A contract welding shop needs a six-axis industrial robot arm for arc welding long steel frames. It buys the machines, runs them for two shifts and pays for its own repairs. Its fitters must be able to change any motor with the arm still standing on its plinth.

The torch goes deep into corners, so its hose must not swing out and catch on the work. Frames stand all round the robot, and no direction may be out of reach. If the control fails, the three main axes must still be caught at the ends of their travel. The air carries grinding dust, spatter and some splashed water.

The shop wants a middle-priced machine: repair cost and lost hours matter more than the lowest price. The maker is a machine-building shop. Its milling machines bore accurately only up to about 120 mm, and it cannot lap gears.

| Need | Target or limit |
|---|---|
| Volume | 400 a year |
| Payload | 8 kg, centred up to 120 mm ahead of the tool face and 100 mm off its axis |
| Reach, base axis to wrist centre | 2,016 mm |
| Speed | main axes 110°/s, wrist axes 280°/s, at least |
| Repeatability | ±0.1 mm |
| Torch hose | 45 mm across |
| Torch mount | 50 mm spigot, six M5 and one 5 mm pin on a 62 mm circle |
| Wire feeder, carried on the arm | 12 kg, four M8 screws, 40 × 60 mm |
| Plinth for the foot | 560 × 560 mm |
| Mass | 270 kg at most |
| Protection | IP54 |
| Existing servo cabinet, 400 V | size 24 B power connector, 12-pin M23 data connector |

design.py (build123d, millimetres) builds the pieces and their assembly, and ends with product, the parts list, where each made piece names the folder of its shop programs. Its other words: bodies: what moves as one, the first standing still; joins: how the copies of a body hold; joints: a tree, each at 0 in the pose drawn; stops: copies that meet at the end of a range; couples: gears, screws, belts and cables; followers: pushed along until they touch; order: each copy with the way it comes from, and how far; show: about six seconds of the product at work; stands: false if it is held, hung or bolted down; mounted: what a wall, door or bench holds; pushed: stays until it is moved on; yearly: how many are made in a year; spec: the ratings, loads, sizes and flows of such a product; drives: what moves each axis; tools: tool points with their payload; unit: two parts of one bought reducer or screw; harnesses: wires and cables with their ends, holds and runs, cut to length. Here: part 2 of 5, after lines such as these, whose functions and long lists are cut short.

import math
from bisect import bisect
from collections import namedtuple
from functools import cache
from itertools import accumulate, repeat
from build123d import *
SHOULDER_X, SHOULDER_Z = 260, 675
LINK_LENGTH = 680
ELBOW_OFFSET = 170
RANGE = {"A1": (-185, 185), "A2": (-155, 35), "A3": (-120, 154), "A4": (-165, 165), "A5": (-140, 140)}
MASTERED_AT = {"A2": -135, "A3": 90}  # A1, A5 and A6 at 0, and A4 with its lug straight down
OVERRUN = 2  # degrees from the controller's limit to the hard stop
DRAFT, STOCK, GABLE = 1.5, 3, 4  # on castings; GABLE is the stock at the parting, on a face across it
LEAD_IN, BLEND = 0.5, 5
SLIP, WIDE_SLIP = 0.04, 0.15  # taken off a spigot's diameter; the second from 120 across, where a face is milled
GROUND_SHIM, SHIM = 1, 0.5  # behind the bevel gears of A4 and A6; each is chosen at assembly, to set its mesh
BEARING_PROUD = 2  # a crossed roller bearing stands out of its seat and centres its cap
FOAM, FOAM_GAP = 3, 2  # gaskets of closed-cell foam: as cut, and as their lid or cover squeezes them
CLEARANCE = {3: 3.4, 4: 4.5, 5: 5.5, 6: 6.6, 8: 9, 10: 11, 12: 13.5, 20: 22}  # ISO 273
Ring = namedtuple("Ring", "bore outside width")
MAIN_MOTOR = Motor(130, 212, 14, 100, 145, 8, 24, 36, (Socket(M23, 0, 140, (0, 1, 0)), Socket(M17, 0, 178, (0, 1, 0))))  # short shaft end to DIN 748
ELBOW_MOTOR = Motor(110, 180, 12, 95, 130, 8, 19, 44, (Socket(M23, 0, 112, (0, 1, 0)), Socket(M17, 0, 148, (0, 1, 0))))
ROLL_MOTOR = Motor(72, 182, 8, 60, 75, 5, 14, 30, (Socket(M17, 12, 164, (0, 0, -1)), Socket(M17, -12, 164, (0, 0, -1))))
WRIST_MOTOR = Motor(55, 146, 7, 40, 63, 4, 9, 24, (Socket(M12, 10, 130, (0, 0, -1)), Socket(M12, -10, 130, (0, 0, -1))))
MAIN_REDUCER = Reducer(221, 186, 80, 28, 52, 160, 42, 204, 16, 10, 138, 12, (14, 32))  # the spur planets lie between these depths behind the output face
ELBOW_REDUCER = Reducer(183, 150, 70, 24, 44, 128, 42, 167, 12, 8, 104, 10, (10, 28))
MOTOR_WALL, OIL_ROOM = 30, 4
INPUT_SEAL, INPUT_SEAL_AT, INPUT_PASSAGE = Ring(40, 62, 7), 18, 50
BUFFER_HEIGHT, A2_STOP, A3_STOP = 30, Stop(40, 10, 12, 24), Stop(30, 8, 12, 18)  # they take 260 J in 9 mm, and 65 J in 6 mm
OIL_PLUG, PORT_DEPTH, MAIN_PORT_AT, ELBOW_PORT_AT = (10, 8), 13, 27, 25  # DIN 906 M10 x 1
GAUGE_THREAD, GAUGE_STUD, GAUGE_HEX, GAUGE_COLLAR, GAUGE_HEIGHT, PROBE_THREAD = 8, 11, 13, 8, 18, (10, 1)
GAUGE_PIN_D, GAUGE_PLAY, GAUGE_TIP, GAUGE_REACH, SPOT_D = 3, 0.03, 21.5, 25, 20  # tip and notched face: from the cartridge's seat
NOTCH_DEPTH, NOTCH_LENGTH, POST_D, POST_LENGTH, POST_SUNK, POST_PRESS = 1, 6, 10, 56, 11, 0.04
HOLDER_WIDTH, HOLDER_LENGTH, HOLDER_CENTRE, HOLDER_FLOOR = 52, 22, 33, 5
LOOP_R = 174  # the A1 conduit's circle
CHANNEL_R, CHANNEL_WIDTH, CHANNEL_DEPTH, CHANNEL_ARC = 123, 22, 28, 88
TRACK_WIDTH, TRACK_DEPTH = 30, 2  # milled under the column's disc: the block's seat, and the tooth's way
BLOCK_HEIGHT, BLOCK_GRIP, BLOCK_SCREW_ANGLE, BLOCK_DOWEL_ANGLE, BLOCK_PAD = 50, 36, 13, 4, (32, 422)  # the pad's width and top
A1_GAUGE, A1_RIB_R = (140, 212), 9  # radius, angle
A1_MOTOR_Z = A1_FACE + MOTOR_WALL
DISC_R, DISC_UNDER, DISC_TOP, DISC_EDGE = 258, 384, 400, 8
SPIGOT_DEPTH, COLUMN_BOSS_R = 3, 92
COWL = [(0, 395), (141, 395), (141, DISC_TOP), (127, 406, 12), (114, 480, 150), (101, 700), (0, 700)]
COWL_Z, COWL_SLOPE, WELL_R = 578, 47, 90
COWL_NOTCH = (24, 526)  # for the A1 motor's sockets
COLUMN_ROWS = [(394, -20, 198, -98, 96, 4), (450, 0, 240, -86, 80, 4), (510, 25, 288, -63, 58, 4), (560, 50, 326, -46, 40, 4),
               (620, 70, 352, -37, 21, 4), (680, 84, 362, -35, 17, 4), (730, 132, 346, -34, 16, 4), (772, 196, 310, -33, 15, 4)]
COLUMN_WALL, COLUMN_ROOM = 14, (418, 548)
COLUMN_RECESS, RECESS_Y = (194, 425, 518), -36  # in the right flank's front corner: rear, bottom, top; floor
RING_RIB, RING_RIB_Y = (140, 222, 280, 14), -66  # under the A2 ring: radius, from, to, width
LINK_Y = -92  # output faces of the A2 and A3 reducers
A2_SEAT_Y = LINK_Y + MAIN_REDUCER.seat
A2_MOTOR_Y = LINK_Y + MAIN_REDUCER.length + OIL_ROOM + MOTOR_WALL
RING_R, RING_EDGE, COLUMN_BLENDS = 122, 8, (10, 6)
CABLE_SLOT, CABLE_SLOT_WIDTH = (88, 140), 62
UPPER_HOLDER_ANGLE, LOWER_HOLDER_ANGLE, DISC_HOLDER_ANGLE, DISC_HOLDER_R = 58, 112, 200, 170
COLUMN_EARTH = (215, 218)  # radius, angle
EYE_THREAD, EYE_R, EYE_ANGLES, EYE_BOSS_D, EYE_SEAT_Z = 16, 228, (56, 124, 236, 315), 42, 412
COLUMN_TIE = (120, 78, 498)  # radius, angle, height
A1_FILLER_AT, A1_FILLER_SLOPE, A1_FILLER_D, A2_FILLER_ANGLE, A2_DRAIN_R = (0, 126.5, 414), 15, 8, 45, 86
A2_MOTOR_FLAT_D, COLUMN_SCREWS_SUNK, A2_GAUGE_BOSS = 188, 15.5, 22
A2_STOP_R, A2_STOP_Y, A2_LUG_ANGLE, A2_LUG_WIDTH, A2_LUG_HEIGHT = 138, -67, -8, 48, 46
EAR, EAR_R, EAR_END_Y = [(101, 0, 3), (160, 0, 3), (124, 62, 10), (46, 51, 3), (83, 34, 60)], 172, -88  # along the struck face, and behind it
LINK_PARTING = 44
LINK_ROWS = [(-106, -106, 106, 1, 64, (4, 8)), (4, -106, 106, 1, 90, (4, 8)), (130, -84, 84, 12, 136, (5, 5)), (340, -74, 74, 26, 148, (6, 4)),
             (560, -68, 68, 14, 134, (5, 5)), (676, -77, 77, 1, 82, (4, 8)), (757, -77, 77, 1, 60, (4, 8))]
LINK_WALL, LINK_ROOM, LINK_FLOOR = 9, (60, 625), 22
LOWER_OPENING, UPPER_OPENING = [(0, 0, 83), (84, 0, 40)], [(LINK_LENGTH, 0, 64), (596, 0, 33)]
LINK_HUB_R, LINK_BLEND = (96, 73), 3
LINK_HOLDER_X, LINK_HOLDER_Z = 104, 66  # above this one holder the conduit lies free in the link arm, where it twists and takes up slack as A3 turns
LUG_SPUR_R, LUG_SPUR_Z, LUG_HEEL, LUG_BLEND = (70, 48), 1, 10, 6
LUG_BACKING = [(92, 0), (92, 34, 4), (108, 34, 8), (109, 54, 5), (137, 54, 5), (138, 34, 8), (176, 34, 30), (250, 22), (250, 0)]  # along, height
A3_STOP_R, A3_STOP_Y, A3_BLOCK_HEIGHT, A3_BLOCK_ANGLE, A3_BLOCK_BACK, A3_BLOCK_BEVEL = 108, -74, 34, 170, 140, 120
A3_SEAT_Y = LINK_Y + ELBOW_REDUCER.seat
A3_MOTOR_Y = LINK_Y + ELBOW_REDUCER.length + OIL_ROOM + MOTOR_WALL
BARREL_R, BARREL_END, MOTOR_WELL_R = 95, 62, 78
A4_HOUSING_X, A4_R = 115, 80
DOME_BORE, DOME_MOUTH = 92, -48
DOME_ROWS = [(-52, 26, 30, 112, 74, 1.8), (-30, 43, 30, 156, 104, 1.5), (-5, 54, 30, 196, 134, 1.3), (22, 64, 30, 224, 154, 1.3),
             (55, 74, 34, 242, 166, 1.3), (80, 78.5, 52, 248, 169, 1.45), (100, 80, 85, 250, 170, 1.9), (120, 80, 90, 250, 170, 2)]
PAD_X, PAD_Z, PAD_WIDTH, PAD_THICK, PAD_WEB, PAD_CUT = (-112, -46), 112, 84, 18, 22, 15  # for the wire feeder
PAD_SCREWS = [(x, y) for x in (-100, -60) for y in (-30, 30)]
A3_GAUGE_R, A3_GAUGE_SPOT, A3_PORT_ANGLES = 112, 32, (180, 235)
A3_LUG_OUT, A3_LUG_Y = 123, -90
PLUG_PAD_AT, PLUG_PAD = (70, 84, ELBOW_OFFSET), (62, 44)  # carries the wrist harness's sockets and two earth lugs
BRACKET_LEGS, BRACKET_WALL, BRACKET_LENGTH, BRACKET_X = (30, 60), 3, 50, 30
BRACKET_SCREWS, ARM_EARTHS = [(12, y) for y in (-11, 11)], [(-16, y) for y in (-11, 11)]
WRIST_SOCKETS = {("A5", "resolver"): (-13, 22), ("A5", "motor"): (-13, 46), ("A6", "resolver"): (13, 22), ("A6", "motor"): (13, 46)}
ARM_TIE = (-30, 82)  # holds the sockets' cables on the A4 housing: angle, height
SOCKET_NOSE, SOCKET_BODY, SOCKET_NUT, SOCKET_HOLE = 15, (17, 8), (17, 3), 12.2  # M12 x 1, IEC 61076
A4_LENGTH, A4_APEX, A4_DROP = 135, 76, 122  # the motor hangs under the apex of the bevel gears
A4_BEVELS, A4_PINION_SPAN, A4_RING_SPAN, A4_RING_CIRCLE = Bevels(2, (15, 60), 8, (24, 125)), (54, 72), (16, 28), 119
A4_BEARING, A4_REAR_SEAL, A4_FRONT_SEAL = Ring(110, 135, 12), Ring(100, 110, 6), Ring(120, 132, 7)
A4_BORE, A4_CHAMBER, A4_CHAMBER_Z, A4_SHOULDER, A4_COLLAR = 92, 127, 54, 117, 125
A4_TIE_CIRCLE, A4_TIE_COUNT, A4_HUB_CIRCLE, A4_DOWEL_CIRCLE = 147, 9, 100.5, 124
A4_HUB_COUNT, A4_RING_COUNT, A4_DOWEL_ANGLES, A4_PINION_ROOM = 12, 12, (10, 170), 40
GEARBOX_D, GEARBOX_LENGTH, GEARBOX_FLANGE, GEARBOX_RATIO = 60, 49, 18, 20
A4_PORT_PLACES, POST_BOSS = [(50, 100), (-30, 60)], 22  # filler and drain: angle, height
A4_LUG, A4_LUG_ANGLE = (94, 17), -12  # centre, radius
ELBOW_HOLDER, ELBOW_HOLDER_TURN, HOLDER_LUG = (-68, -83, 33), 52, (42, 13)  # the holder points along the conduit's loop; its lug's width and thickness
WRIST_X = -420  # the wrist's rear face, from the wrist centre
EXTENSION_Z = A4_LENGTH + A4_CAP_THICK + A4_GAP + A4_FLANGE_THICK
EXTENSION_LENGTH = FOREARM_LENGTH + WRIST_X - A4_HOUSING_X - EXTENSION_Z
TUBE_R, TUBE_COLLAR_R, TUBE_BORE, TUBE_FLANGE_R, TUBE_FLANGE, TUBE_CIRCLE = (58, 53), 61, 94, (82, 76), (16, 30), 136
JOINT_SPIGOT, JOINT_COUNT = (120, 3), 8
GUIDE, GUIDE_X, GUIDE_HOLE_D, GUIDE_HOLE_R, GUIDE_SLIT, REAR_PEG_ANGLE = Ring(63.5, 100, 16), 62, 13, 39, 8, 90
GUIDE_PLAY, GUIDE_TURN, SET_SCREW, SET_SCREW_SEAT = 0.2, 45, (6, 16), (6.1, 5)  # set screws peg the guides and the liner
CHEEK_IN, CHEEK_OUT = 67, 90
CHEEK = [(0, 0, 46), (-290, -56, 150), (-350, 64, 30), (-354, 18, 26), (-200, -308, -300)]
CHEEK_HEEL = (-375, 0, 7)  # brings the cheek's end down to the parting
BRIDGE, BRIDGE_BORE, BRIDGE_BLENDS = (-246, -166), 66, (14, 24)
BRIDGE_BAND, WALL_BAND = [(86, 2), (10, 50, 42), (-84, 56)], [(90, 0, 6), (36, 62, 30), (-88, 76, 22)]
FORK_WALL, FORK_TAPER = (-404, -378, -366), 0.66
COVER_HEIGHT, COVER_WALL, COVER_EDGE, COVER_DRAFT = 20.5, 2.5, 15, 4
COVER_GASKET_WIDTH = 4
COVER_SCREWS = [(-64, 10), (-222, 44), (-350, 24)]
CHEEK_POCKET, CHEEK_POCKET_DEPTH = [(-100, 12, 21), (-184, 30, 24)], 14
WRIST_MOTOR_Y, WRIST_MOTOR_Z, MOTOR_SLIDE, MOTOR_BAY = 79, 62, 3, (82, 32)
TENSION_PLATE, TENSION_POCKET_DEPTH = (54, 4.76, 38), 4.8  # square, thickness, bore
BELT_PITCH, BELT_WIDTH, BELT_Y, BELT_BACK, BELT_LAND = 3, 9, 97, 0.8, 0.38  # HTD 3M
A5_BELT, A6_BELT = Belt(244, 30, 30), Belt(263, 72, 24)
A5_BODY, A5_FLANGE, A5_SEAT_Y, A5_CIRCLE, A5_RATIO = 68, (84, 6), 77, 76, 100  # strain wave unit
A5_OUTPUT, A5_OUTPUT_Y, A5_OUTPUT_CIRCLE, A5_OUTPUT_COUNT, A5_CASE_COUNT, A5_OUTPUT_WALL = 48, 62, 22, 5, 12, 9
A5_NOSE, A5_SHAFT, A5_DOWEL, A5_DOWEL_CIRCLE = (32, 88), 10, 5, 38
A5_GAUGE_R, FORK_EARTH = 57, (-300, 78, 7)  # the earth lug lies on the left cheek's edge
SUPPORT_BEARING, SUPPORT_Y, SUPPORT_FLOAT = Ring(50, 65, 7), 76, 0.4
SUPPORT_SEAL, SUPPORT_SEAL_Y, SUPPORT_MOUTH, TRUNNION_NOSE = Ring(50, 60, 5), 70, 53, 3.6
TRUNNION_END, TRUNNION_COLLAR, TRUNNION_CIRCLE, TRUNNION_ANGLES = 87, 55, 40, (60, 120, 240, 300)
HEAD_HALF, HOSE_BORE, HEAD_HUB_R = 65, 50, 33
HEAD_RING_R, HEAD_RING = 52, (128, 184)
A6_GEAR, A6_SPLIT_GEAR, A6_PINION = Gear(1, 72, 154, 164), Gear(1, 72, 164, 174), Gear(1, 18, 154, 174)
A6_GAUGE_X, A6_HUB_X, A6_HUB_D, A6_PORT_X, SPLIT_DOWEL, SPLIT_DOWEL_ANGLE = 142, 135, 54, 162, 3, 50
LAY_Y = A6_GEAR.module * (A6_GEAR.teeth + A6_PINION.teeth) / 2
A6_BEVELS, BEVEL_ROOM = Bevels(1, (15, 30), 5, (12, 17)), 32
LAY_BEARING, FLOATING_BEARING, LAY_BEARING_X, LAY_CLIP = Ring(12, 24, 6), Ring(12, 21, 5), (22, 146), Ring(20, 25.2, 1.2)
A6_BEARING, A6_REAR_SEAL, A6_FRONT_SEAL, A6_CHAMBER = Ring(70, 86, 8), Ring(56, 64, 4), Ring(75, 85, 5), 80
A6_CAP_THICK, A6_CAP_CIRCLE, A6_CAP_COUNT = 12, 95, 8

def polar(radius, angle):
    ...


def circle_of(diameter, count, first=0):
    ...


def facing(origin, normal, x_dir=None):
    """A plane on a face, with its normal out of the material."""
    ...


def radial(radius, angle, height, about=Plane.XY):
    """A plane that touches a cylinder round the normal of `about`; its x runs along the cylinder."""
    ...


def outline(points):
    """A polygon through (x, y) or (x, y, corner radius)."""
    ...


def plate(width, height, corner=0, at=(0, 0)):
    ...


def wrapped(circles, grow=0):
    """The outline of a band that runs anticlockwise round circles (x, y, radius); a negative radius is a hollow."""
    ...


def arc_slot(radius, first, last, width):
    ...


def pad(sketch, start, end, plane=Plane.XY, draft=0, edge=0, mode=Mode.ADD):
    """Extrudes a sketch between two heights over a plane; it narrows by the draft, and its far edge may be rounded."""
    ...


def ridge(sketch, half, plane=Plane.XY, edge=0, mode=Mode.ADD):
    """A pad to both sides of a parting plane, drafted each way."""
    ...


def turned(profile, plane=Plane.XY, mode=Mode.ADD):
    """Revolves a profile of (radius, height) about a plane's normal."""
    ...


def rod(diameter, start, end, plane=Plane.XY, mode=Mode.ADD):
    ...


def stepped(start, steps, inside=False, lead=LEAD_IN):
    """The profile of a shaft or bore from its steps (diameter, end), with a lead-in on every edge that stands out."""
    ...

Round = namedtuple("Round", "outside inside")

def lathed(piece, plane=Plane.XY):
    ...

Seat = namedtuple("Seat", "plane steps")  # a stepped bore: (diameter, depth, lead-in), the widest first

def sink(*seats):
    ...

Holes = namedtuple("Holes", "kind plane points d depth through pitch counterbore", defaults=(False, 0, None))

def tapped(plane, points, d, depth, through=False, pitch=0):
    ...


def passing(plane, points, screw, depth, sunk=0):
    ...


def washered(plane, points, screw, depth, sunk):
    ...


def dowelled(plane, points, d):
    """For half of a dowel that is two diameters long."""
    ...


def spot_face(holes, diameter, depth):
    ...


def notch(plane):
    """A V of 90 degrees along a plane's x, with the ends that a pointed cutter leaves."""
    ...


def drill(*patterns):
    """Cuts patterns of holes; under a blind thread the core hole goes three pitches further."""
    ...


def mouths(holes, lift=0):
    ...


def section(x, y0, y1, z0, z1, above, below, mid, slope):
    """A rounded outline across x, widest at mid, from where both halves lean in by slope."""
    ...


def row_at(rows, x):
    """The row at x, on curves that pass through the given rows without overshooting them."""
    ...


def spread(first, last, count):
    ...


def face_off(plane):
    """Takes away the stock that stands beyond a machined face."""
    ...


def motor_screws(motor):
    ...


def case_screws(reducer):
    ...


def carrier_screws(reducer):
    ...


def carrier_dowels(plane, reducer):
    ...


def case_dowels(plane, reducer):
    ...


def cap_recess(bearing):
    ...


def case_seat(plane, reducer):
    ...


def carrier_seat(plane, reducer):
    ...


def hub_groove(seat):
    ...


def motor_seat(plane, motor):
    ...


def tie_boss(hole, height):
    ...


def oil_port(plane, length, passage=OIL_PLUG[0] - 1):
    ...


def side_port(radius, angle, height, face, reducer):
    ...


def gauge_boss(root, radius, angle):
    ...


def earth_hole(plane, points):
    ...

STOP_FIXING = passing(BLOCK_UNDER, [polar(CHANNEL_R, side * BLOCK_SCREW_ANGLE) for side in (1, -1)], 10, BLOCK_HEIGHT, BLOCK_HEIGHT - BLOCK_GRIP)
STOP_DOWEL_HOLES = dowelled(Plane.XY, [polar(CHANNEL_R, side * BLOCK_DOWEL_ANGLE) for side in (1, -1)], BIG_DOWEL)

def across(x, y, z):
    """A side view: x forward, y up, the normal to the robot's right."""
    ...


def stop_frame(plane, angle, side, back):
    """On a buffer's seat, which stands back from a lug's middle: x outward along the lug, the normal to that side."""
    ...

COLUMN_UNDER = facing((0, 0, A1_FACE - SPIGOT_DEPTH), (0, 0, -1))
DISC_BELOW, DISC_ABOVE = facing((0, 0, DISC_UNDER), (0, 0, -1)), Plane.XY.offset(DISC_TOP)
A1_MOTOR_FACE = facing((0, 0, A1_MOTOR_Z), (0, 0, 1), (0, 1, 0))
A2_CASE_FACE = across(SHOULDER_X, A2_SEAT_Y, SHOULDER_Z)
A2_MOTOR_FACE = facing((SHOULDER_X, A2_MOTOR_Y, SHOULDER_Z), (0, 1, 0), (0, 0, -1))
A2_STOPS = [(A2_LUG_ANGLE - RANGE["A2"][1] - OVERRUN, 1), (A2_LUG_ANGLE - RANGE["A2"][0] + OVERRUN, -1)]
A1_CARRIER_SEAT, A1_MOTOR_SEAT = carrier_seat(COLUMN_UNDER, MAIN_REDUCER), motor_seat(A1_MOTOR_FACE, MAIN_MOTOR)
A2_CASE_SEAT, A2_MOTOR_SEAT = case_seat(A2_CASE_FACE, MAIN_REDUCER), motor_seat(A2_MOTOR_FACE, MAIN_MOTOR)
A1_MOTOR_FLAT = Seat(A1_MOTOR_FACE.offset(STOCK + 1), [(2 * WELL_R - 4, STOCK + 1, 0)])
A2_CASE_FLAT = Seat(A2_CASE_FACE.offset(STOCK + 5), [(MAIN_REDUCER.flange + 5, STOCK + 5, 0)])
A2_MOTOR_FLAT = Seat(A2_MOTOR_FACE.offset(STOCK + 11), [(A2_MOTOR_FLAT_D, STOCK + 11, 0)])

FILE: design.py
A1_CARRIER_HOLES = washered(A1_MOTOR_FACE, carrier_screws(MAIN_REDUCER), MAIN_REDUCER.out_screw, MOTOR_WALL, COLUMN_SCREWS_SUNK)
A1_CARRIER_DOWELS, A2_CASE_DOWELS = carrier_dowels(COLUMN_UNDER.offset(-SPIGOT_DEPTH), MAIN_REDUCER), case_dowels(A2_CASE_FACE, MAIN_REDUCER)
A1_MOTOR_HOLES = tapped(A1_MOTOR_FACE, motor_screws(MAIN_MOTOR), MAIN_MOTOR.screw, 19)
A2_CASE_HOLES = tapped(A2_CASE_FACE, case_screws(MAIN_REDUCER), MAIN_REDUCER.case_screw, 20)
A2_MOTOR_HOLES = tapped(A2_MOTOR_FACE, motor_screws(MAIN_MOTOR), MAIN_MOTOR.screw, 19)
EYE_HOLES = tapped(Plane.XY.offset(EYE_SEAT_Z), [polar(EYE_R, a) for a in EYE_ANGLES], EYE_THREAD, EYE_SEAT_Z - DISC_UNDER, True)
STOP_TRACK = Ring(2 * CHANNEL_R - TRACK_WIDTH, 2 * CHANNEL_R + TRACK_WIDTH, TRACK_DEPTH)
STOP_SEAT = facing((0, 0, DISC_UNDER + TRACK_DEPTH), (0, 0, -1), (-1, 0, 0))
STOP_HOLES = tapped(STOP_SEAT, STOP_FIXING.points, 10, 26.5)
DISC_DOWEL_HOLES = STOP_DOWEL_HOLES._replace(plane=STOP_SEAT)
UPPER_HOLDER_HOLE = tapped(DISC_BELOW, [polar(LOOP_R, -UPPER_HOLDER_ANGLE)], 6, DISC_TOP - DISC_UNDER, True)
DISC_HOLDER_HOLE = tapped(DISC_BELOW, [polar(DISC_HOLDER_R, -DISC_HOLDER_ANGLE)], 6, DISC_TOP - DISC_UNDER, True)
A1_GAUGE_HOLE = tapped(DISC_ABOVE.offset(-1), [polar(*A1_GAUGE)], GAUGE_THREAD, DISC_TOP - DISC_UNDER - 1, True)
COLUMN_EARTH_HOLE = earth_hole(DISC_ABOVE.offset(-1), [polar(*COLUMN_EARTH)])
A2_GAUGE_ANGLE = A2_LUG_ANGLE - MASTERED_AT["A2"]
A2_GAUGE_SEAT = LINK_Y + A2_LUG_HEIGHT + GAUGE_REACH - A2_SEAT_Y
A2_GAUGE_HOLE = tapped(facing(A2_CASE_FACE.from_local_coords((*polar(A2_STOP_R, A2_GAUGE_ANGLE), -A2_GAUGE_SEAT)), (0, 1, 0)), [(0, 0)], GAUGE_THREAD, A2_GAUGE_SEAT, True)
DISC_SPOTS = [spot_face(A1_GAUGE_HOLE, SPOT_D, 8), spot_face(COLUMN_EARTH_HOLE, SPOT_D, 1)]
EYE_FLATS = [Seat(Plane(place), [(EYE_BOSS_D, STOCK + 1, 0)]) for place in mouths(EYE_HOLES, STOCK + 1)]
A2_GAUGE_FLAT = spot_face(A2_GAUGE_HOLE, SPOT_D, A2_GAUGE_BOSS - A2_GAUGE_SEAT)
A1_FILLER = oil_port(facing(A1_FILLER_AT, (0, *polar(1, A1_FILLER_SLOPE))), A1_FILLER_AT[1] - INPUT_PASSAGE / 2 + A1_FILLER_D, A1_FILLER_D)
A2_FILLER = side_port(RING_R, A2_FILLER_ANGLE, -MAIN_PORT_AT, A2_CASE_FACE, MAIN_REDUCER)
A2_DRAIN = oil_port(facing((SHOULDER_X, A2_MOTOR_Y, SHOULDER_Z - A2_DRAIN_R), (0, 1, 0)), MOTOR_WALL + 1)
COLUMN_TIE_HOLE = tapped(radial(*COLUMN_TIE), [(0, 0)], 4, 9)
UPRIGHT = facing((0, 0, 0), (0, 1, 0), (0, 0, 1))


def column_loft(first, last, count, wall=0):
    rows = [row_at(COLUMN_ROWS, z) for z in spread(first, last, count)]
    return Solid.make_loft([UPRIGHT * section(z, min(rear, 20) if wall else rear, front - 1.3 * wall, right + wall, left - wall, n, n, (left + right) / 2, 0)
                            for z, rear, front, right, left, n in rows])


def stop_ears():
    """The A2 buffers meet them."""
    reach, deep = A2_SEAT_Y - EAR_END_Y, A2_SEAT_Y - A2_MOTOR_Y + RING_EDGE
    with BuildPart() as ears:
        for angle, side in A2_STOPS:
            ear = outline([(out, -side * (A2_STOP.lug_half + BUFFER_HEIGHT + back), corner) for out, back, corner in EAR])
            pad(Rot(0, 0, angle) * ear, deep, reach, A2_CASE_FACE, edge=2)
        turned([(0, deep), (RING_R - 4, deep), (EAR_R, -14), (EAR_R, reach), (0, reach)], A2_CASE_FACE, Mode.INTERSECT)
    return ears.part


def column_recess(wall=0):
    rear, bottom, top = COLUMN_RECESS
    side = outline([(rear - wall, bottom - wall, 12 + wall), (2 * rear, bottom - wall, 12), (2 * rear, top + wall, 12), (rear - wall, top + wall, 12 + wall)])
    pad(side, -COLUMN_ROWS[0][3], -RECESS_Y - wall, across(0, 0, 0), DRAFT, 8, Mode.SUBTRACT)


@cache
def column_body():
    under, floor = COLUMN_UNDER.origin.Z - STOCK, A1_MOTOR_Z + STOCK
    deep, pocket_r = A2_MOTOR_Y - A2_SEAT_Y + STOCK, MAIN_REDUCER.pilot / 2 - STOCK
    pocket = STOCK - A2_CASE_SEAT.steps[0][1]
    with BuildPart() as column:
        turned(COWL)
        split(bisect_by=Plane.XY.offset(COWL_Z).rotated((0, -COWL_SLOPE, 0)), keep=Keep.BOTTOM)
        pad(outline([(-WELL_R, COWL_NOTCH[1]), (*COWL_NOTCH, 10), (COWL_NOTCH[0] + 6, COWL[-1][1]), (-WELL_R, COWL[-1][1])]), 0, -DISC_R, across(0, 0, 0), mode=Mode.SUBTRACT)
        turned([(0, under), (COLUMN_BOSS_R, under), (COLUMN_BOSS_R + 8, DISC_UNDER), (DISC_R, DISC_UNDER), (DISC_R - 1, DISC_TOP, DISC_EDGE), (0, DISC_TOP)])
        add(column_loft(COLUMN_ROWS[0][0], COLUMN_ROWS[-1][0], 14))
        fillet(column.edges(Select.NEW), COLUMN_BLENDS[0])
        turned([(0, floor), (WELL_R, floor, 2), (WELL_R + 6, COWL[-1][1] + 20), (0, COWL[-1][1] + 20)], mode=Mode.SUBTRACT)
        turned([(0, STOCK), (RING_R, STOCK, RING_EDGE), (RING_R, -deep, RING_EDGE), (0, -deep)], A2_CASE_FACE)
        fillet(column.edges(Select.NEW), COLUMN_BLENDS[1])
        column_recess()
        add(stop_ears())
        pad(arc_slot(*RING_RIB), -10, A2_SEAT_Y - RING_RIB_Y, A2_CASE_FACE, edge=BLEND)
        pad(arc_slot(CHANNEL_R + 3, 180 - BLOCK_SCREW_ANGLE, 180 + BLOCK_SCREW_ANGLE, BLOCK_PAD[0]), DISC_TOP - 2, BLOCK_PAD[1], draft=DRAFT, edge=3)
        pad(gauge_boss(RING_R - 6, A2_STOP_R, A2_GAUGE_ANGLE), -A2_GAUGE_BOSS, 0, A2_CASE_FACE)
        tie_boss(COLUMN_TIE_HOLE, 16)
        for x, y in EYE_HOLES.points:
            turned([(0, DISC_UNDER + 2), (EYE_BOSS_D / 2 + 1.5, DISC_UNDER + 2), (EYE_BOSS_D / 2 - 1.5, EYE_SEAT_Z + STOCK), (0, EYE_SEAT_Z + STOCK)], facing((x, y, 0), (0, 0, 1)))
        pad(arc_slot(LOOP_R, *CABLE_SLOT, CABLE_SLOT_WIDTH), DISC_TOP + 3, DISC_UNDER - 1, draft=2, mode=Mode.SUBTRACT)
        turned([(0, 12), (pocket_r, 12), (pocket_r - 1, pocket, 4), (0, pocket)], A2_CASE_FACE, Mode.SUBTRACT)
    return column.part


@cache
def column_room():
    with BuildPart() as room:
        add(column_loft(*COLUMN_ROOM, 6, COLUMN_WALL))
        column_recess(COLUMN_WALL)
    return room.part


def make_rotating_column():
    with BuildPart() as column:
        add(column_body())
        add(column_room(), mode=Mode.SUBTRACT)
        face_off(COLUMN_UNDER)
        sink(A1_CARRIER_SEAT, A1_MOTOR_FLAT, A1_MOTOR_SEAT, A2_CASE_FLAT, A2_CASE_SEAT, A2_MOTOR_FLAT, A2_MOTOR_SEAT, A2_GAUGE_FLAT, *DISC_SPOTS, *EYE_FLATS)
        add(Pos(0, 0, DISC_UNDER) * make_ring(*STOP_TRACK), mode=Mode.SUBTRACT)
        hub_groove(A1_CARRIER_SEAT)
        drill(A1_CARRIER_HOLES, A1_MOTOR_HOLES, A2_CASE_HOLES, A2_MOTOR_HOLES, STOP_HOLES, DISC_DOWEL_HOLES, UPPER_HOLDER_HOLE, DISC_HOLDER_HOLE)
        drill(A1_CARRIER_DOWELS, A2_CASE_DOWELS, EYE_HOLES, A1_GAUGE_HOLE, A2_GAUGE_HOLE, COLUMN_EARTH_HOLE, COLUMN_TIE_HOLE, *A1_FILLER, *A2_FILLER, *A2_DRAIN)
    return column.part


# ================================================================ link arm
LINK_HUBS = [(0, MAIN_REDUCER), (LINK_LENGTH, ELBOW_REDUCER)]
LINK_SEATS = [carrier_seat(facing((x, 0, -SPIGOT_DEPTH), (0, 0, -1)), reducer) for x, reducer in LINK_HUBS]
LINK_FLATS = [Seat(seat.plane.offset(STOCK + 1), [(2 * r + 4, STOCK + 1, 0)]) for seat, r in zip(LINK_SEATS, LINK_HUB_R)]
LINK_HOLES = [washered(facing((x, 0, LINK_FLOOR + 4), (0, 0, 1)), carrier_screws(reducer), reducer.out_screw, LINK_FLOOR + 4, 7) for x, reducer in LINK_HUBS]
LINK_DOWEL_HOLES = [carrier_dowels(seat.plane.offset(-SPIGOT_DEPTH), reducer) for seat, (_, reducer) in zip(LINK_SEATS, LINK_HUBS)]
LINK_EARTH_HOLE = earth_hole(Plane.XY.offset(LINK_FLOOR - 1), [(0, 0)])
LINK_EARTH_FLAT = spot_face(LINK_EARTH_HOLE, LINK_HOLES[0].counterbore[0], 1)
LINK_HOLDER_HOLE = tapped(Plane.XY.offset(LINK_HOLDER_Z), [(LINK_HOLDER_X, 0)], 6, 14)
A2_BUFFER_HOLES = [tapped(stop_frame(Plane.XY.offset(LINK_Y - A2_STOP_Y), A2_LUG_ANGLE, side, -A2_STOP.lug_half), [(A2_STOP_R, 0)], A2_STOP.thread, 14.5) for side in (1, -1)]
A3_LUG_ANGLE = sum(RANGE["A3"]) / 2 + A3_BLOCK_ANGLE - 180
A3_FREE = 180 - (RANGE["A3"][1] - RANGE["A3"][0]) / 2 - OVERRUN
A3_STOPS = [(A3_BLOCK_ANGLE + side * A3_FREE, side, A3_STOP.lug_half + BUFFER_HEIGHT) for side in (1, -1)]
A3_BUFFER_HOLES = [tapped(stop_frame(facing((LINK_LENGTH, 0, LINK_Y - A3_STOP_Y), (0, 0, 1)), *stop), [(A3_STOP_R, 0)], A3_STOP.thread, 14.5) for stop in A3_STOPS]
LINK_NOTCHES = [facing((x + polar(radius, angle)[0], polar(radius, angle)[1], -height), (0, 0, -1), (*polar(1, angle), 0))
                for x, radius, angle, height in ((0, A2_STOP_R, A2_LUG_ANGLE, A2_LUG_HEIGHT), (LINK_LENGTH, A3_GAUGE_R, A3_BLOCK_ANGLE, A3_BLOCK_HEIGHT))]
LUG_FLATS = [Seat(plane.offset(STOCK), [(diameter, STOCK, 0)]) for plane, diameter in zip(LINK_NOTCHES, (82, 104))]


def link_loft(stations, wall=0):
    """Through rows at the stations (x, share of the row's width)."""
    sections = []
    for x, share in stations:
        _, y0, y1, z0, z1, outer, inner = row_at([(*row[:5], *row[5]) for row in LINK_ROWS], x)
        thin = 1 - 1.3 * (1 - share) ** 4
        z0, z1 = (LINK_PARTING + (z - LINK_PARTING) * thin for z in (z0 + wall, z1 - wall))
        sections.append(section(x, y0 * share + wall, y1 * share - wall, z0, z1, outer, inner, LINK_PARTING, math.tan(math.radians(DRAFT)) / max(share, 0.3)))
    return Solid.make_loft(sections)


def buffer_lug():
    with BuildPart() as lug:
        pad(wrapped([(x, 0, r) for x, r in zip((0, A2_STOP_R), LUG_SPUR_R)], 2), LINK_FLOOR + 2, LUG_SPUR_Z, draft=8, edge=LINK_BLEND)
        pad(plate(A2_LUG_WIDTH + LUG_HEEL, 2 * A2_STOP.lug_half + 0.1, 6, (A2_STOP_R + LUG_HEEL / 2 + 0.5, 0)), LUG_SPUR_Z, -A2_LUG_HEIGHT - STOCK, draft=1)
        fillet(lug.edges(Select.LAST).group_by(Axis.Z)[-1], LUG_BLEND)
    return lug.part


@cache
def link_body():
    low, high = LINK_ROWS[0][2], LINK_ROWS[-1][2]
    quarter = [polar(1, a) for a in spread(9, 90, 8)]
    stations = [*[(-low * c, s) for c, s in quarter], *[(x, 1) for x in spread(0, LINK_LENGTH, 30)[1:-1]], *[(LINK_LENGTH + high * c, s) for c, s in quarter[::-1]]]
    with BuildPart() as link:
        add(link_loft(stations))
        for (x, _), radius in zip(LINK_HUBS, LINK_HUB_R):
            turned([(0, -SPIGOT_DEPTH - STOCK), (radius - 1, -SPIGOT_DEPTH - STOCK), (radius, LINK_FLOOR - 2), (0, LINK_FLOOR - 2)], facing((x, 0, 0), (0, 0, 1)))
            fillet(link.edges(Select.NEW), LINK_BLEND)
        add(Rot(0, 0, A2_LUG_ANGLE) * buffer_lug())
        half = A3_STOP.buffer / 2 + 1
        block = [holes.plane.from_local_coords((A3_STOP_R + way * half, 0, 0.7)) for holes, ways in zip(A3_BUFFER_HOLES, ((-1, 1), (1, -1))) for way in ways]
        back = [Vector(A3_BLOCK_BACK, y).rotate(Axis.Z, A3_BLOCK_ANGLE) + (LINK_LENGTH, 0) for y in (26, -26)]
        pad(outline([(p.X, p.Y, 4) for p in (*block[:2], *back, *block[2:])]), LINK_PARTING - 4, -A3_BLOCK_HEIGHT - STOCK, draft=1)
        bevel = [(A3_BLOCK_BEVEL + out, down - A3_BLOCK_HEIGHT) for out, down in ((-8, -4), (30, -4), (30, 15))]  # clears the arm housing's dome
        turned(bevel, facing((LINK_LENGTH, 0, 0), (0, 0, 1)), Mode.SUBTRACT)
    return link.part


@cache
def link_room(top=LINK_ROWS[3][4] + 10):
    with BuildPart() as room:
        add(link_loft([(x, 1) for x in spread(*LINK_ROOM, 18)], LINK_WALL))
        for (x, _), radius in zip(LINK_HUBS, LINK_HUB_R):  # the hubs' floors stay
            rod(2 * radius, -1, LINK_FLOOR, facing((x, 0, 0), (0, 0, 1)), Mode.SUBTRACT)
        for opening in (LOWER_OPENING, UPPER_OPENING):
            pad(wrapped(opening, 3), top, LINK_FLOOR, draft=DRAFT, edge=3)
        pad(outline(LUG_BACKING), -LINK_ROWS[0][2], LINK_ROWS[0][2], Plane.XZ, mode=Mode.SUBTRACT)
        pad(plate(HOLDER_LENGTH + 6, HOLDER_WIDTH - 4, 6, (LINK_HOLDER_X, 0)), 0, LINK_HOLDER_Z, draft=2, mode=Mode.SUBTRACT)  # the conduit holder's pedestal
    return room.part


def make_link_arm():
    with BuildPart() as link:
        add(link_body())
        add(link_room(), mode=Mode.SUBTRACT)
        sink(*LINK_FLATS, *LINK_SEATS, *LUG_FLATS, LINK_EARTH_FLAT)
        for seat in LINK_SEATS:
            hub_groove(seat)
        for plane in LINK_NOTCHES:
            notch(plane)
        drill(*LINK_HOLES, *LINK_DOWEL_HOLES, LINK_HOLDER_HOLE, LINK_EARTH_HOLE, *A2_BUFFER_HOLES, *A3_BUFFER_HOLES)
    return link.part


# ================================================================ arm housing and A4 housing
A4_LINE = facing((0, 0, ELBOW_OFFSET), (1, 0, 0))
ARM_FRONT = A4_LINE.offset(A4_HOUSING_X)
A3_CASE_FACE = across(0, A3_SEAT_Y, 0)
A3_MOTOR_FACE = facing((0, A3_MOTOR_Y, 0), (0, 1, 0), (0, 0, 1))
A4_CAP_SCREW, *A4_TIES = circle_of(A4_TIE_CIRCLE, A4_TIE_COUNT, -90)
A4_DOWELS = [polar(A4_DOWEL_CIRCLE / 2, angle) for angle in A4_DOWEL_ANGLES]
A3_CASE_FLAT = Seat(A3_CASE_FACE.offset(STOCK + 1), [(2 * BARREL_R - 2, STOCK + 1, 0)])
A3_MOTOR_FLAT = Seat(A3_MOTOR_FACE.offset(STOCK + 1), [(2 * MOTOR_WELL_R - 6, STOCK + 1, 0)])
A3_CASE_SEAT, A3_MOTOR_SEAT = case_seat(A3_CASE_FACE, ELBOW_REDUCER), motor_seat(A3_MOTOR_FACE, ELBOW_MOTOR)
GUIDE_SEAT = Seat(ARM_FRONT, [(GUIDE.outside, A4_HOUSING_X - GUIDE_X, 1)])
A3_CASE_HOLES = tapped(A3_CASE_FACE, case_screws(ELBOW_REDUCER), ELBOW_REDUCER.case_screw, 18)
A3_CASE_DOWELS = case_dowels(A3_CASE_FACE, ELBOW_REDUCER)
A3_MOTOR_HOLES = tapped(A3_MOTOR_FACE, motor_screws(ELBOW_MOTOR), ELBOW_MOTOR.screw, 16)
TIE_HOLES = tapped(ARM_FRONT, A4_TIES, 6, 15)
ARM_DOWEL_HOLES = Holes("ream", ARM_FRONT, A4_DOWELS, 6, 10)
PAD_HOLES = tapped(Plane.XY.offset(PAD_Z), PAD_SCREWS, 8, PAD_THICK + 1, True)
A3_GAUGE_ANGLE, A3_GAUGE_Y = A3_BLOCK_ANGLE + MASTERED_AT["A3"], LINK_Y + A3_BLOCK_HEIGHT + GAUGE_REACH

A3_GAUGE_HOLE = tapped(facing(across(0, A3_GAUGE_Y, 0).from_local_coords(polar(A3_GAUGE_R, A3_GAUGE_ANGLE)), (0, 1, 0)), [(0, 0)], GAUGE_THREAD, A3_GAUGE_Y + STOCK - A3_SEAT_Y, True)
A3_GAUGE_FLAT = spot_face(A3_GAUGE_HOLE, A3_GAUGE_SPOT, -A3_GAUGE_Y)
REAR_GUIDE_HOLES = [tapped(radial(A4_R - 2, REAR_PEG_ANGLE + turn, GUIDE_X + GUIDE.width / 2, A4_LINE), [(0, 0)], 6, A4_R - 1 - GUIDE.outside / 2, True) for turn in (0, 2 * GUIDE_TURN)]
PLUG_FACE = facing(PLUG_PAD_AT, (0, 1, 0))
BRACKET_HOLES, ARM_EARTH_HOLES = tapped(PLUG_FACE, BRACKET_SCREWS, 5, 11), earth_hole(PLUG_FACE, ARM_EARTHS)
A3_PORTS = [side_port(BARREL_R, angle, -ELBOW_PORT_AT, A3_CASE_FACE, ELBOW_REDUCER) for angle in A3_PORT_ANGLES]


@cache
def arm_body():
    side, near = across(0, 0, 0), STOCK - A3_SEAT_Y
    pocket_r, pocket, floor = ELBOW_REDUCER.pilot / 2 - STOCK, near - A3_CASE_SEAT.steps[0][1], -A3_MOTOR_Y - STOCK
    rear, front = PAD_X
    rows = [row_at(DOME_ROWS, x) for x in spread(DOME_ROWS[0][0], DOME_ROWS[-1][0], 27)]
    with BuildPart() as arm:
        add(Solid.make_loft([section(x, -half, half, bottom, top, 2, below, mid, 0) for x, half, bottom, top, mid, below in rows]))
        ridge(plate(2 * (A4_HOUSING_X + GABLE), 4 * ELBOW_OFFSET), A4_R + 2, side, mode=Mode.INTERSECT)
        turned([(0, near), (BARREL_R - 1.2, near), (BARREL_R, 0), (BARREL_R - 2, -BARREL_END, 8), (0, -BARREL_END)], side)
        ridge(plate(front - rear + 30, PAD_THICK + STOCK, 4, ((rear + front + 30) / 2, PAD_Z + (STOCK - PAD_THICK) / 2)), PAD_WIDTH / 2, side)
        ridge(outline([(rear + 4, PAD_Z - 8), (rear + 30, 36), (front + 20, 80), (front + 20, PAD_Z - 8)]), PAD_WEB / 2, side)
        pad(plate(PLUG_PAD[0] + 2, PLUG_PAD[1] + 2, 8), -30, STOCK, PLUG_FACE, DRAFT)
        pad(gauge_boss(BARREL_R - 8, A3_GAUGE_R, A3_GAUGE_ANGLE), 0, near, side, DRAFT)
        lug = plate(A3_LUG_OUT - BARREL_R + 1, 2 * A3_STOP.lug_half + 2.4, 4, ((A3_LUG_OUT + BARREL_R - 1) / 2, 0))
        pad(Rot(0, 0, A3_LUG_ANGLE) * lug, 0, -A3_LUG_Y, side, 1.2)
        pad(Rot(0, 0, A3_LUG_ANGLE) * outline([(76, -46, 3), (A3_LUG_OUT + 1, -22, 6), (A3_LUG_OUT + 1, 20.5, 4), (80, 30, 3)]), 0, near, side, DRAFT)
        turned([(0, near), (pocket_r, near), (pocket_r - 1, pocket, 4), (0, pocket)], side, Mode.SUBTRACT)
        turned([(0, floor), (MOTOR_WELL_R, floor, 2), (MOTOR_WELL_R + 2, -BARREL_END), (0, -BARREL_END)], side, Mode.SUBTRACT)
    return arm.part


def pad_face():
    return plate(PAD_X[1] - PAD_X[0] + 10, PAD_WIDTH + 22, 10, (sum(PAD_X) / 2 - 5, 0))


def hose_passage(prints=1):
    with BuildPart() as passage:
        rod(DOME_BORE, DOME_MOUTH - prints, A4_HOUSING_X + GABLE + prints, A4_LINE)
    return passage.part


def make_arm_housing():
    with BuildPart() as arm:
        add(arm_body())
        add(hose_passage(), mode=Mode.SUBTRACT)
        rod(2 * A4_R + 4, 0, 2 * STOCK, ARM_FRONT, Mode.SUBTRACT)
        pad(pad_face(), PAD_Z, PAD_Z + PAD_CUT, mode=Mode.SUBTRACT)
        pad(plate(PLUG_PAD[0] + 4, PLUG_PAD[1] + 4), 0, STOCK, PLUG_FACE, mode=Mode.SUBTRACT)
        sink(A3_CASE_FLAT, A3_CASE_SEAT, A3_MOTOR_FLAT, A3_MOTOR_SEAT, GUIDE_SEAT, A3_GAUGE_FLAT)
        drill(A3_CASE_HOLES, A3_CASE_DOWELS, A3_MOTOR_HOLES, TIE_HOLES, ARM_DOWEL_HOLES, PAD_HOLES)
        drill(A3_GAUGE_HOLE, *REAR_GUIDE_HOLES, BRACKET_HOLES, ARM_EARTH_HOLES, *A3_PORTS[0], *A3_PORTS[1])
    return arm.part


BRACKET_FRONT = facing((0, 0, 0), (-1, 0, 0), (0, -1, 0))
BRACKET_FIXING = passing(Plane.XY.offset(BRACKET_WALL), [(BRACKET_X - x, y) for x, y in BRACKET_SCREWS], 5, BRACKET_WALL)
SOCKET_HOLES = Holes("drill", BRACKET_FRONT, list(WRIST_SOCKETS.values()), SOCKET_HOLE, BRACKET_WALL, True)


def make_socket_bracket():
    (foot, wing), wall = BRACKET_LEGS, BRACKET_WALL
    with BuildPart() as bracket:
        pad(outline([(0, 0), (foot, 0), (foot, wall), (wall, wall), (wall, wing), (0, wing)]), -BRACKET_LENGTH / 2, BRACKET_LENGTH / 2, Plane.XZ)
        drill(BRACKET_FIXING, SOCKET_HOLES)
    return bracket.part


A4_REAR, A4_FRONT = facing((0, 0, 0), (0, 0, -1)), Plane.XY.offset(A4_LENGTH)
A4_BEARING_Z = A4_LENGTH + BEARING_PROUD - A4_BEARING.width
A4_SEAT = Seat(A4_FRONT, [cap_recess(A4_BEARING), (A4_BEARING.outside + SLIP, A4_BEARING.width - BEARING_PROUD, LEAD_IN), (A4_CHAMBER, A4_LENGTH - A4_CHAMBER_Z, 0),
                          (A4_REAR_SEAL.outside, A4_LENGTH - A4_CHAMBER_Z + A4_REAR_SEAL.width, LEAD_IN)])
GEARBOX_FACE = facing((0, GROUND_SHIM - A4_DROP, A4_APEX), (0, -1, 0), (0, 0, 1))
GEARBOX_SEAT = Seat(GEARBOX_FACE, [(GEARBOX_D, GEARBOX_LENGTH, 1), (A4_PINION_ROOM, A4_DROP - A4_PINION_SPAN[0] - 5, 0)])
GEARBOX_HOLES = tapped(GEARBOX_FACE, motor_screws(ROLL_MOTOR), ROLL_MOTOR.screw, 16)
A4_TIE_HOLES = passing(A4_FRONT, A4_TIES, 6, A4_LENGTH)
A4_CAP_HOLE = tapped(A4_FRONT, [A4_CAP_SCREW], 6, 14)
A4_DOWEL_HOLES = Holes("ream", A4_REAR, [(x, -y) for x, y in A4_DOWELS], 6, 10)
A4_POST_Z = EXTENSION_Z + TUBE_FLANGE[0] - GAUGE_REACH - POST_LENGTH + POST_SUNK
A4_POST_HOLE = Holes("ream", Plane.XY.offset(A4_POST_Z), [(0, -A4_LUG[0])], POST_D, POST_SUNK + 1)
A4_PORTS = [oil_port(radial(A4_R, *place), A4_R - A4_CHAMBER / 2 + 2) for place in A4_PORT_PLACES]
ARM_TIE_HOLE = tapped(radial(A4_R - 2, *ARM_TIE), [(0, 0)], 4, 8)
ARM_TIE_FLAT = spot_face(ARM_TIE_HOLE, SPOT_D, 3)
ELBOW_HOLDER_HOLE = tapped(facing(ELBOW_HOLDER, (0, -1, 0)), [(0, 0)], 6, HOLDER_LUG[1], True)
ELBOW_HOLDER_FLAT = spot_face(ELBOW_HOLDER_HOLE, HOLDER_WIDTH, STOCK)


@cache
def a4_body():
    side, half = Plane.YZ, ROLL_MOTOR.square / 2 + 1
    foot, (lug_x, lug_y, lug_z), (wide, thick) = GEARBOX_FACE.origin.Y - STOCK, ELBOW_HOLDER, HOLDER_LUG
    with BuildPart() as housing:
        rod(2 * A4_R, -GABLE - 1, A4_LENGTH + GABLE + 1)
        ridge(plate(3 * A4_R, A4_LENGTH + 2 * GABLE, at=(0, A4_LENGTH / 2)), A4_R + 2, side, mode=Mode.INTERSECT)
        ridge(outline([(-40, A4_APEX - half, 8), (foot, A4_APEX - half, 4), (foot, A4_APEX + half, 4), (-A4_R - 14, A4_APEX + half, 30), (-40, A4_LENGTH, 8)]), half, side, 3)
        fillet(housing.edges(Select.NEW), BLEND)
        pad(plate(thick + GABLE, wide, 5, (lug_y + (thick - GABLE) / 2, lug_z)), 0, lug_x - wide / 2 + 3, side, DRAFT, 2)
        ridge(plate(2 * POST_BOSS, 2 * POST_BOSS, 3, (POST_BOSS / 2 - A4_LUG[0], A4_POST_Z - POST_BOSS)), POST_BOSS / 2, side, 2)
    return housing.part


def a4_room(prints=1):
    with BuildPart() as room:
        rod(A4_REAR_SEAL.outside - 2 * STOCK, -GABLE - prints, A4_LENGTH)
        rod(A4_CHAMBER - 2 * STOCK, A4_CHAMBER_Z + STOCK, A4_LENGTH + GABLE + prints)
        rod(GEARBOX_D - 2 * STOCK, STOCK - GEARBOX_LENGTH, STOCK + prints, GEARBOX_FACE)
        rod(GEARBOX_SEAT.steps[1][0] - 2 * STOCK, -A4_DROP, 0, GEARBOX_FACE)
    return room.part


def make_a4_housing():
    with BuildPart() as housing:
        add(a4_body())
        add(a4_room(), mode=Mode.SUBTRACT)
        for face in (A4_REAR, A4_FRONT, GEARBOX_FACE):
            face_off(face)
        sink(A4_SEAT, GEARBOX_SEAT, ARM_TIE_FLAT, ELBOW_HOLDER_FLAT)
        drill(GEARBOX_HOLES, A4_TIE_HOLES, A4_CAP_HOLE, A4_DOWEL_HOLES, ELBOW_HOLDER_HOLE, ARM_TIE_HOLE, A4_POST_HOLE, *A4_PORTS[0], *A4_PORTS[1])
    return housing.part


# ================================================================ arm extension
JOINT_SCREWS = circle_of(TUBE_CIRCLE, JOINT_COUNT, 180 / JOINT_COUNT)
JOINT_DOWEL = [(0, TUBE_CIRCLE / 2)]
EXTENSION_REAR, EXTENSION_FRONT = facing((0, 0, 0), (0, 0, -1), (-1, 0, 0)), Plane.XY.offset(EXTENSION_LENGTH)
EXTENSION_HOLES = [passing(EXTENSION_REAR, JOINT_SCREWS, 6, TUBE_FLANGE[0]), passing(EXTENSION_FRONT, JOINT_SCREWS, 6, TUBE_FLANGE[1])]
EXTENSION_DOWEL_HOLES = [Holes("ream", end, JOINT_DOWEL, 6, 11) for end in (EXTENSION_REAR, EXTENSION_FRONT)]
FRONT_GUIDE_Z = EXTENSION_LENGTH - JOINT_SPIGOT[1] - GUIDE.width / 2
FRONT_GUIDE_HOLE = tapped(radial(TUBE_FLANGE_R[1], -GUIDE_TURN, FRONT_GUIDE_Z), [(0, 0)], 6, TUBE_FLANGE_R[1] + 1 - GUIDE.outside / 2, True)
A4_GAUGE_HOLE = tapped(Plane.XY.offset(TUBE_FLANGE[0]), [polar(A4_LUG[0], A4_LUG_ANGLE)], GAUGE_THREAD, TUBE_FLANGE[0], True)


def gauge_lug():
    centre, radius = A4_LUG
    root = TUBE_CIRCLE / 2 - 4
    return Rot(0, 0, A4_LUG_ANGLE) * outline([(root, -radius - 18), (centre + radius - 4, -radius, 14), (centre + radius - 4, radius, 14), (root, radius + 18)])


def extension_profile():
    length, (rear, front), (spigot, deep) = EXTENSION_LENGTH, TUBE_FLANGE, JOINT_SPIGOT
    outside = [(TUBE_FLANGE_R[0], 0), (TUBE_FLANGE_R[0], rear - 2), (TUBE_FLANGE_R[0] - 2, rear), (TUBE_COLLAR_R, rear), (TUBE_COLLAR_R, rear + 5),
               (TUBE_R[0], rear + 16), (TUBE_R[1], length - front - 22), (TUBE_COLLAR_R, length - front - 5), (TUBE_COLLAR_R, length - front),
               (TUBE_FLANGE_R[1] - 2, length - front), (TUBE_FLANGE_R[1], length - front + 2), (TUBE_FLANGE_R[1], length)]
    inside = [(spigot, deep + 1), (TUBE_BORE, length - deep - GUIDE.width), (GUIDE.outside, length - deep - 1), (spigot, length)]
    return Round(outside, stepped(0, inside, True))


def make_arm_extension():
    with BuildPart() as tube:
        lathed(extension_profile())
        pad(gauge_lug(), 0, TUBE_FLANGE[0])
        drill(*EXTENSION_HOLES, *EXTENSION_DOWEL_HOLES, A4_GAUGE_HOLE, FRONT_GUIDE_HOLE)
    return tube.part


# ================================================================ wrist fork and covers
def belt_centres(belt):
    big, small = (n * BELT_PITCH / (2 * math.pi) for n in (belt.driven, belt.driver))
    free = (belt.teeth * BELT_PITCH - math.pi * (big + small)) / 4
    return free + math.sqrt(free ** 2 - (big - small) ** 2 / 2)


def wrist_motor_at(belt):
    return -math.sqrt(belt_centres(belt) ** 2 - WRIST_MOTOR_Z ** 2), WRIST_MOTOR_Z


RIGHT = across(0, 0, 0)
LEFT = Plane(Rot(180, 0, 0) * RIGHT.location)
ALONG = facing((0, 0, 0), (1, 0, 0))
MOTOR_AT = wrist_motor_at(A5_BELT)
FORK_REAR = facing((WRIST_X, 0, 0), (-1, 0, 0), (0, -1, 0))
A5_SEAT = Seat(RIGHT.offset(CHEEK_OUT), [(A5_FLANGE[0] + 1, CHEEK_OUT - A5_SEAT_Y, 0), (A5_BODY, CHEEK_OUT - CHEEK_IN + 1, LEAD_IN)])
SUPPORT_SEAT = Seat(LEFT.offset(CHEEK_OUT), [(SUPPORT_BEARING.outside, CHEEK_OUT - SUPPORT_Y + SUPPORT_FLOAT, LEAD_IN), (SUPPORT_SEAL.outside, CHEEK_OUT - SUPPORT_SEAL_Y, LEAD_IN),
                                             (SUPPORT_MOUTH, CHEEK_OUT - CHEEK_IN + 1, 0)])
A5_CASE_HOLES = tapped(RIGHT.offset(A5_SEAT_Y), circle_of(A5_CIRCLE, A5_CASE_COUNT, 180 / A5_CASE_COUNT), 3, A5_SEAT_Y - CHEEK_IN, True)
COVER_HOLES = [tapped(side.offset(CHEEK_OUT), COVER_SCREWS, 4, 10) for side in (RIGHT, LEFT)]
FORK_HOLES = tapped(FORK_REAR, JOINT_SCREWS, 6, 12)
FORK_DOWEL_HOLE = Holes("ream", FORK_REAR, JOINT_DOWEL, 6, 10)
A5_GAUGE_HOLE = tapped(LEFT.offset(CHEEK_OUT), [(A5_GAUGE_R, 0)], GAUGE_THREAD, CHEEK_OUT - CHEEK_IN, True)
FORK_EARTH_HOLE = earth_hole(facing(FORK_EARTH, (0, 0, 1)), [(0, 0)])
FORK_EARTH_FLAT = spot_face(FORK_EARTH_HOLE, SPOT_D, 2)


def motor_slots():
    with BuildSketch(mode=Mode.PRIVATE) as slots:
        with Locations(MOTOR_AT):
            SlotCenterToCenter(MOTOR_SLIDE, WRIST_MOTOR.pilot + 0.2)
            with Locations(*motor_screws(WRIST_MOTOR)):
                SlotCenterToCenter(MOTOR_SLIDE, CLEARANCE[WRIST_MOTOR.screw])
    return slots.sketch


def tension_pocket():
    return plate(TENSION_PLATE[0] + MOTOR_SLIDE + 1, TENSION_PLATE[0] + 1, 5, MOTOR_AT)


def motor_bay():
    """In the top view, for the right cheek."""
    return plate(MOTOR_BAY[0], 24, 10, (MOTOR_AT[0], 12 - WRIST_MOTOR_Y))


@cache
def fork_body():
    start, (rear, middle, front) = WRIST_X - JOINT_SPIGOT[1] - GABLE, FORK_WALL
    wall, band = (outline([*half, *[(-y, -z, *radius) for y, z, *radius in half]]) for half in (WALL_BAND, BRIDGE_BAND))
    waist = [(BRIDGE[0] - 40, CHEEK_OUT), (BRIDGE[0] - 40, CHEEK_IN + 9), (BRIDGE[0], CHEEK_IN, BRIDGE_BLENDS[0]), (BRIDGE[0], -CHEEK_IN, BRIDGE_BLENDS[0]),
             (BRIDGE[0] - 40, -CHEEK_IN - 9), (BRIDGE[0] - 40, -CHEEK_OUT)]
    waist += [(sum(BRIDGE) - x, -y, *BRIDGE_BLENDS[1:] * len(radius)) for x, y, *radius in waist]
    with BuildPart() as bridge:
        ridge(outline(waist), 70)
        pad(band, BRIDGE[0] - 50, BRIDGE[1] + 50, ALONG, mode=Mode.INTERSECT)
    slab = plate(520, CHEEK_OUT + STOCK + 1 - CHEEK_IN, at=(-180, -(CHEEK_OUT + STOCK + 1 + CHEEK_IN) / 2))
    with BuildPart() as lug:
        ridge(slab, 110)
        pad(gauge_boss(CHEEK[0][2] - 8, A5_GAUGE_R, 0), CHEEK_IN - 5, CHEEK_OUT + 10, RIGHT, mode=Mode.INTERSECT)
    with BuildPart() as cheek:
        ridge(slab, 110)
        pad(wrapped([*CHEEK[:3], CHEEK_HEEL, *CHEEK[3:]]), CHEEK_IN - 5, CHEEK_OUT + 10, RIGHT, mode=Mode.INTERSECT)
    with BuildPart() as fork:
        turned([(0, WRIST_X - 8), (TUBE_FLANGE_R[1], WRIST_X - 8), (TUBE_FLANGE_R[1], middle - 12, 20), (TUBE_FLANGE_R[1] - 12, front + 2), (0, front + 2)], ALONG)
        loft([ALONG.offset(x) * scale(wall, share, mode=Mode.PRIVATE) for x, share in ((rear, FORK_TAPER), (middle, 1), (front + 2, 1))], ruled=True)
        ridge(plate(front + 1 - start, 3 * CHEEK_OUT, at=((start + front + 1) / 2, 0)), CHEEK_OUT, mode=Mode.INTERSECT)
        for turn in (0, 180):
            add(Rot(turn, 0, 0) * cheek.part)
        add(bridge.part)
        add(Rot(180, 0, 0) * lug.part)
    return fork.part


def fork_passage(prints=8):
    with BuildPart() as passage:
        rod(A4_BORE, WRIST_X - prints, FORK_WALL[2] + 4, ALONG)
        rod(BRIDGE_BORE, FORK_WALL[2], BRIDGE[1] + prints, ALONG)
    return passage.part


def make_wrist_fork():
    with BuildPart() as fork:
        add(fork_body())
        add(fork_passage(), mode=Mode.SUBTRACT)
        spigot, high = (JOINT_SPIGOT[0] - WIDE_SLIP) / 2, JOINT_SPIGOT[1]
        turned([(0, high), (spigot - LEAD_IN, high), (spigot, high - LEAD_IN), (spigot, 0), (CHEEK_OUT, 0), (CHEEK_OUT, 10), (0, 10)], FORK_REAR, Mode.SUBTRACT)
        for side, turn in ((RIGHT, 0), (LEFT, 180)):
            face_off(side.offset(CHEEK_OUT))
            pad(motor_bay(), MOTOR_BAY[1], 110, Plane.XY.rotated((turn, 0, 0)), mode=Mode.SUBTRACT)
            pad(wrapped(CHEEK_POCKET), CHEEK_OUT - CHEEK_POCKET_DEPTH, CHEEK_OUT, side, mode=Mode.SUBTRACT)
            pad(tension_pocket(), CHEEK_OUT - TENSION_POCKET_DEPTH, CHEEK_OUT, side, mode=Mode.SUBTRACT)
            pad(motor_slots(), WRIST_MOTOR_Y - 1, CHEEK_OUT, side, mode=Mode.SUBTRACT)
        sink(A5_SEAT, SUPPORT_SEAT, FORK_EARTH_FLAT)
        drill(A5_CASE_HOLES, *COVER_HOLES, FORK_HOLES, FORK_DOWEL_HOLE, A5_GAUGE_HOLE, FORK_EARTH_HOLE)
    return fork.part


def cover_body(wall=0, below=0):
    with BuildPart() as body:
        pad(wrapped(CHEEK, below * math.tan(math.radians(COVER_DRAFT)) - wall), -below, COVER_HEIGHT - wall, draft=COVER_DRAFT, edge=COVER_EDGE - wall)
    return body.part


COVER_SCREW_HOLES = passing(Plane.XY.offset(COVER_HEIGHT), COVER_SCREWS, 4, COVER_WALL + 1)


@cache
def make_belt_cover():
    with BuildPart() as cover:
        add(cover_body(below=-FOAM_GAP))
        add(cover_body(COVER_WALL, 1), mode=Mode.SUBTRACT)
        drill(COVER_SCREW_HOLES)
    return cover.part


@cache
def make_cover_gasket():
    with BuildPart() as gasket:
        with BuildSketch():
            add(wrapped(CHEEK))
            add(wrapped(CHEEK, -COVER_GASKET_WIDTH), mode=Mode.SUBTRACT)
        extrude(amount=FOAM)
    return gasket.part


# ================================================================ swivel head
HEAD_FRONT = ALONG.offset(HEAD_RING[1])
LAY_LINE = facing((0, LAY_Y, 0), (1, 0, 0))
LAY_REAR = HEAD_HUB_R + 1
LAY_MOUTH = facing((-LAY_REAR, LAY_Y, 0), (-1, 0, 0))
A6_CHAMBER_X = A6_GEAR.start - 2
A6_SEAT = Seat(HEAD_FRONT, [cap_recess(A6_BEARING), (A6_BEARING.outside, A6_BEARING.width - BEARING_PROUD, LEAD_IN), (A6_CHAMBER, HEAD_RING[1] - A6_CHAMBER_X, 0),
                            (A6_REAR_SEAL.outside, HEAD_RING[1] - A6_CHAMBER_X + A6_REAR_SEAL.width, LEAD_IN), (A6_REAR_SEAL.bore + 1, HEAD_RING[1] - A6_HUB_X + 1, 0),
                            (HOSE_BORE, HEAD_RING[1] - HEAD_RING[0] + 4, 0)])
LAY_SEAT = Seat(LAY_MOUTH, [(BEVEL_ROOM, LAY_REAR + LAY_BEARING_X[0] - 4, 0), (LAY_BEARING.outside, LAY_REAR + LAY_BEARING_X[0] + LAY_BEARING.width, 0),
                            (FLOATING_BEARING.outside, LAY_REAR + A6_PINION.end + 1.5, 0)])
CROSS_SEAT = Seat(LEFT.offset(HEAD_HALF), [(BEVEL_ROOM, HEAD_HALF - HOSE_BORE / 2 + 1, LEAD_IN)])
A5_OUTPUT_SEAT = Seat(RIGHT.offset(HEAD_HALF), [(A5_OUTPUT, HEAD_HALF - A5_OUTPUT_Y, LEAD_IN)])
A5_SCREW_WELL = Holes("drill", LEFT.offset(-HOSE_BORE / 2), [(0, 0)], BEVEL_ROOM - 0.5, A5_OUTPUT_Y - HOSE_BORE / 2 - A5_OUTPUT_WALL)
A5_OUTPUT_HOLES = passing(RIGHT.offset(A5_OUTPUT_Y), circle_of(A5_OUTPUT_CIRCLE, A5_OUTPUT_COUNT, 180 / A5_OUTPUT_COUNT), 5, A5_OUTPUT_WALL)
TRUNNION_HOLES = tapped(LEFT.offset(HEAD_HALF), [polar(TRUNNION_CIRCLE / 2, a) for a in TRUNNION_ANGLES], 4, 10)
A6_CAP_HOLES = tapped(HEAD_FRONT, circle_of(A6_CAP_CIRCLE, A6_CAP_COUNT, 180 / A6_CAP_COUNT), 3, 7)
A5_DOWEL_HOLES = dowelled(RIGHT.offset(A5_OUTPUT_Y), circle_of(A5_DOWEL_CIRCLE, 2, 90), A5_DOWEL)
A5_NOTCH = facing((A5_GAUGE_R, HEAD_HALF, 0), (0, 1, 0))
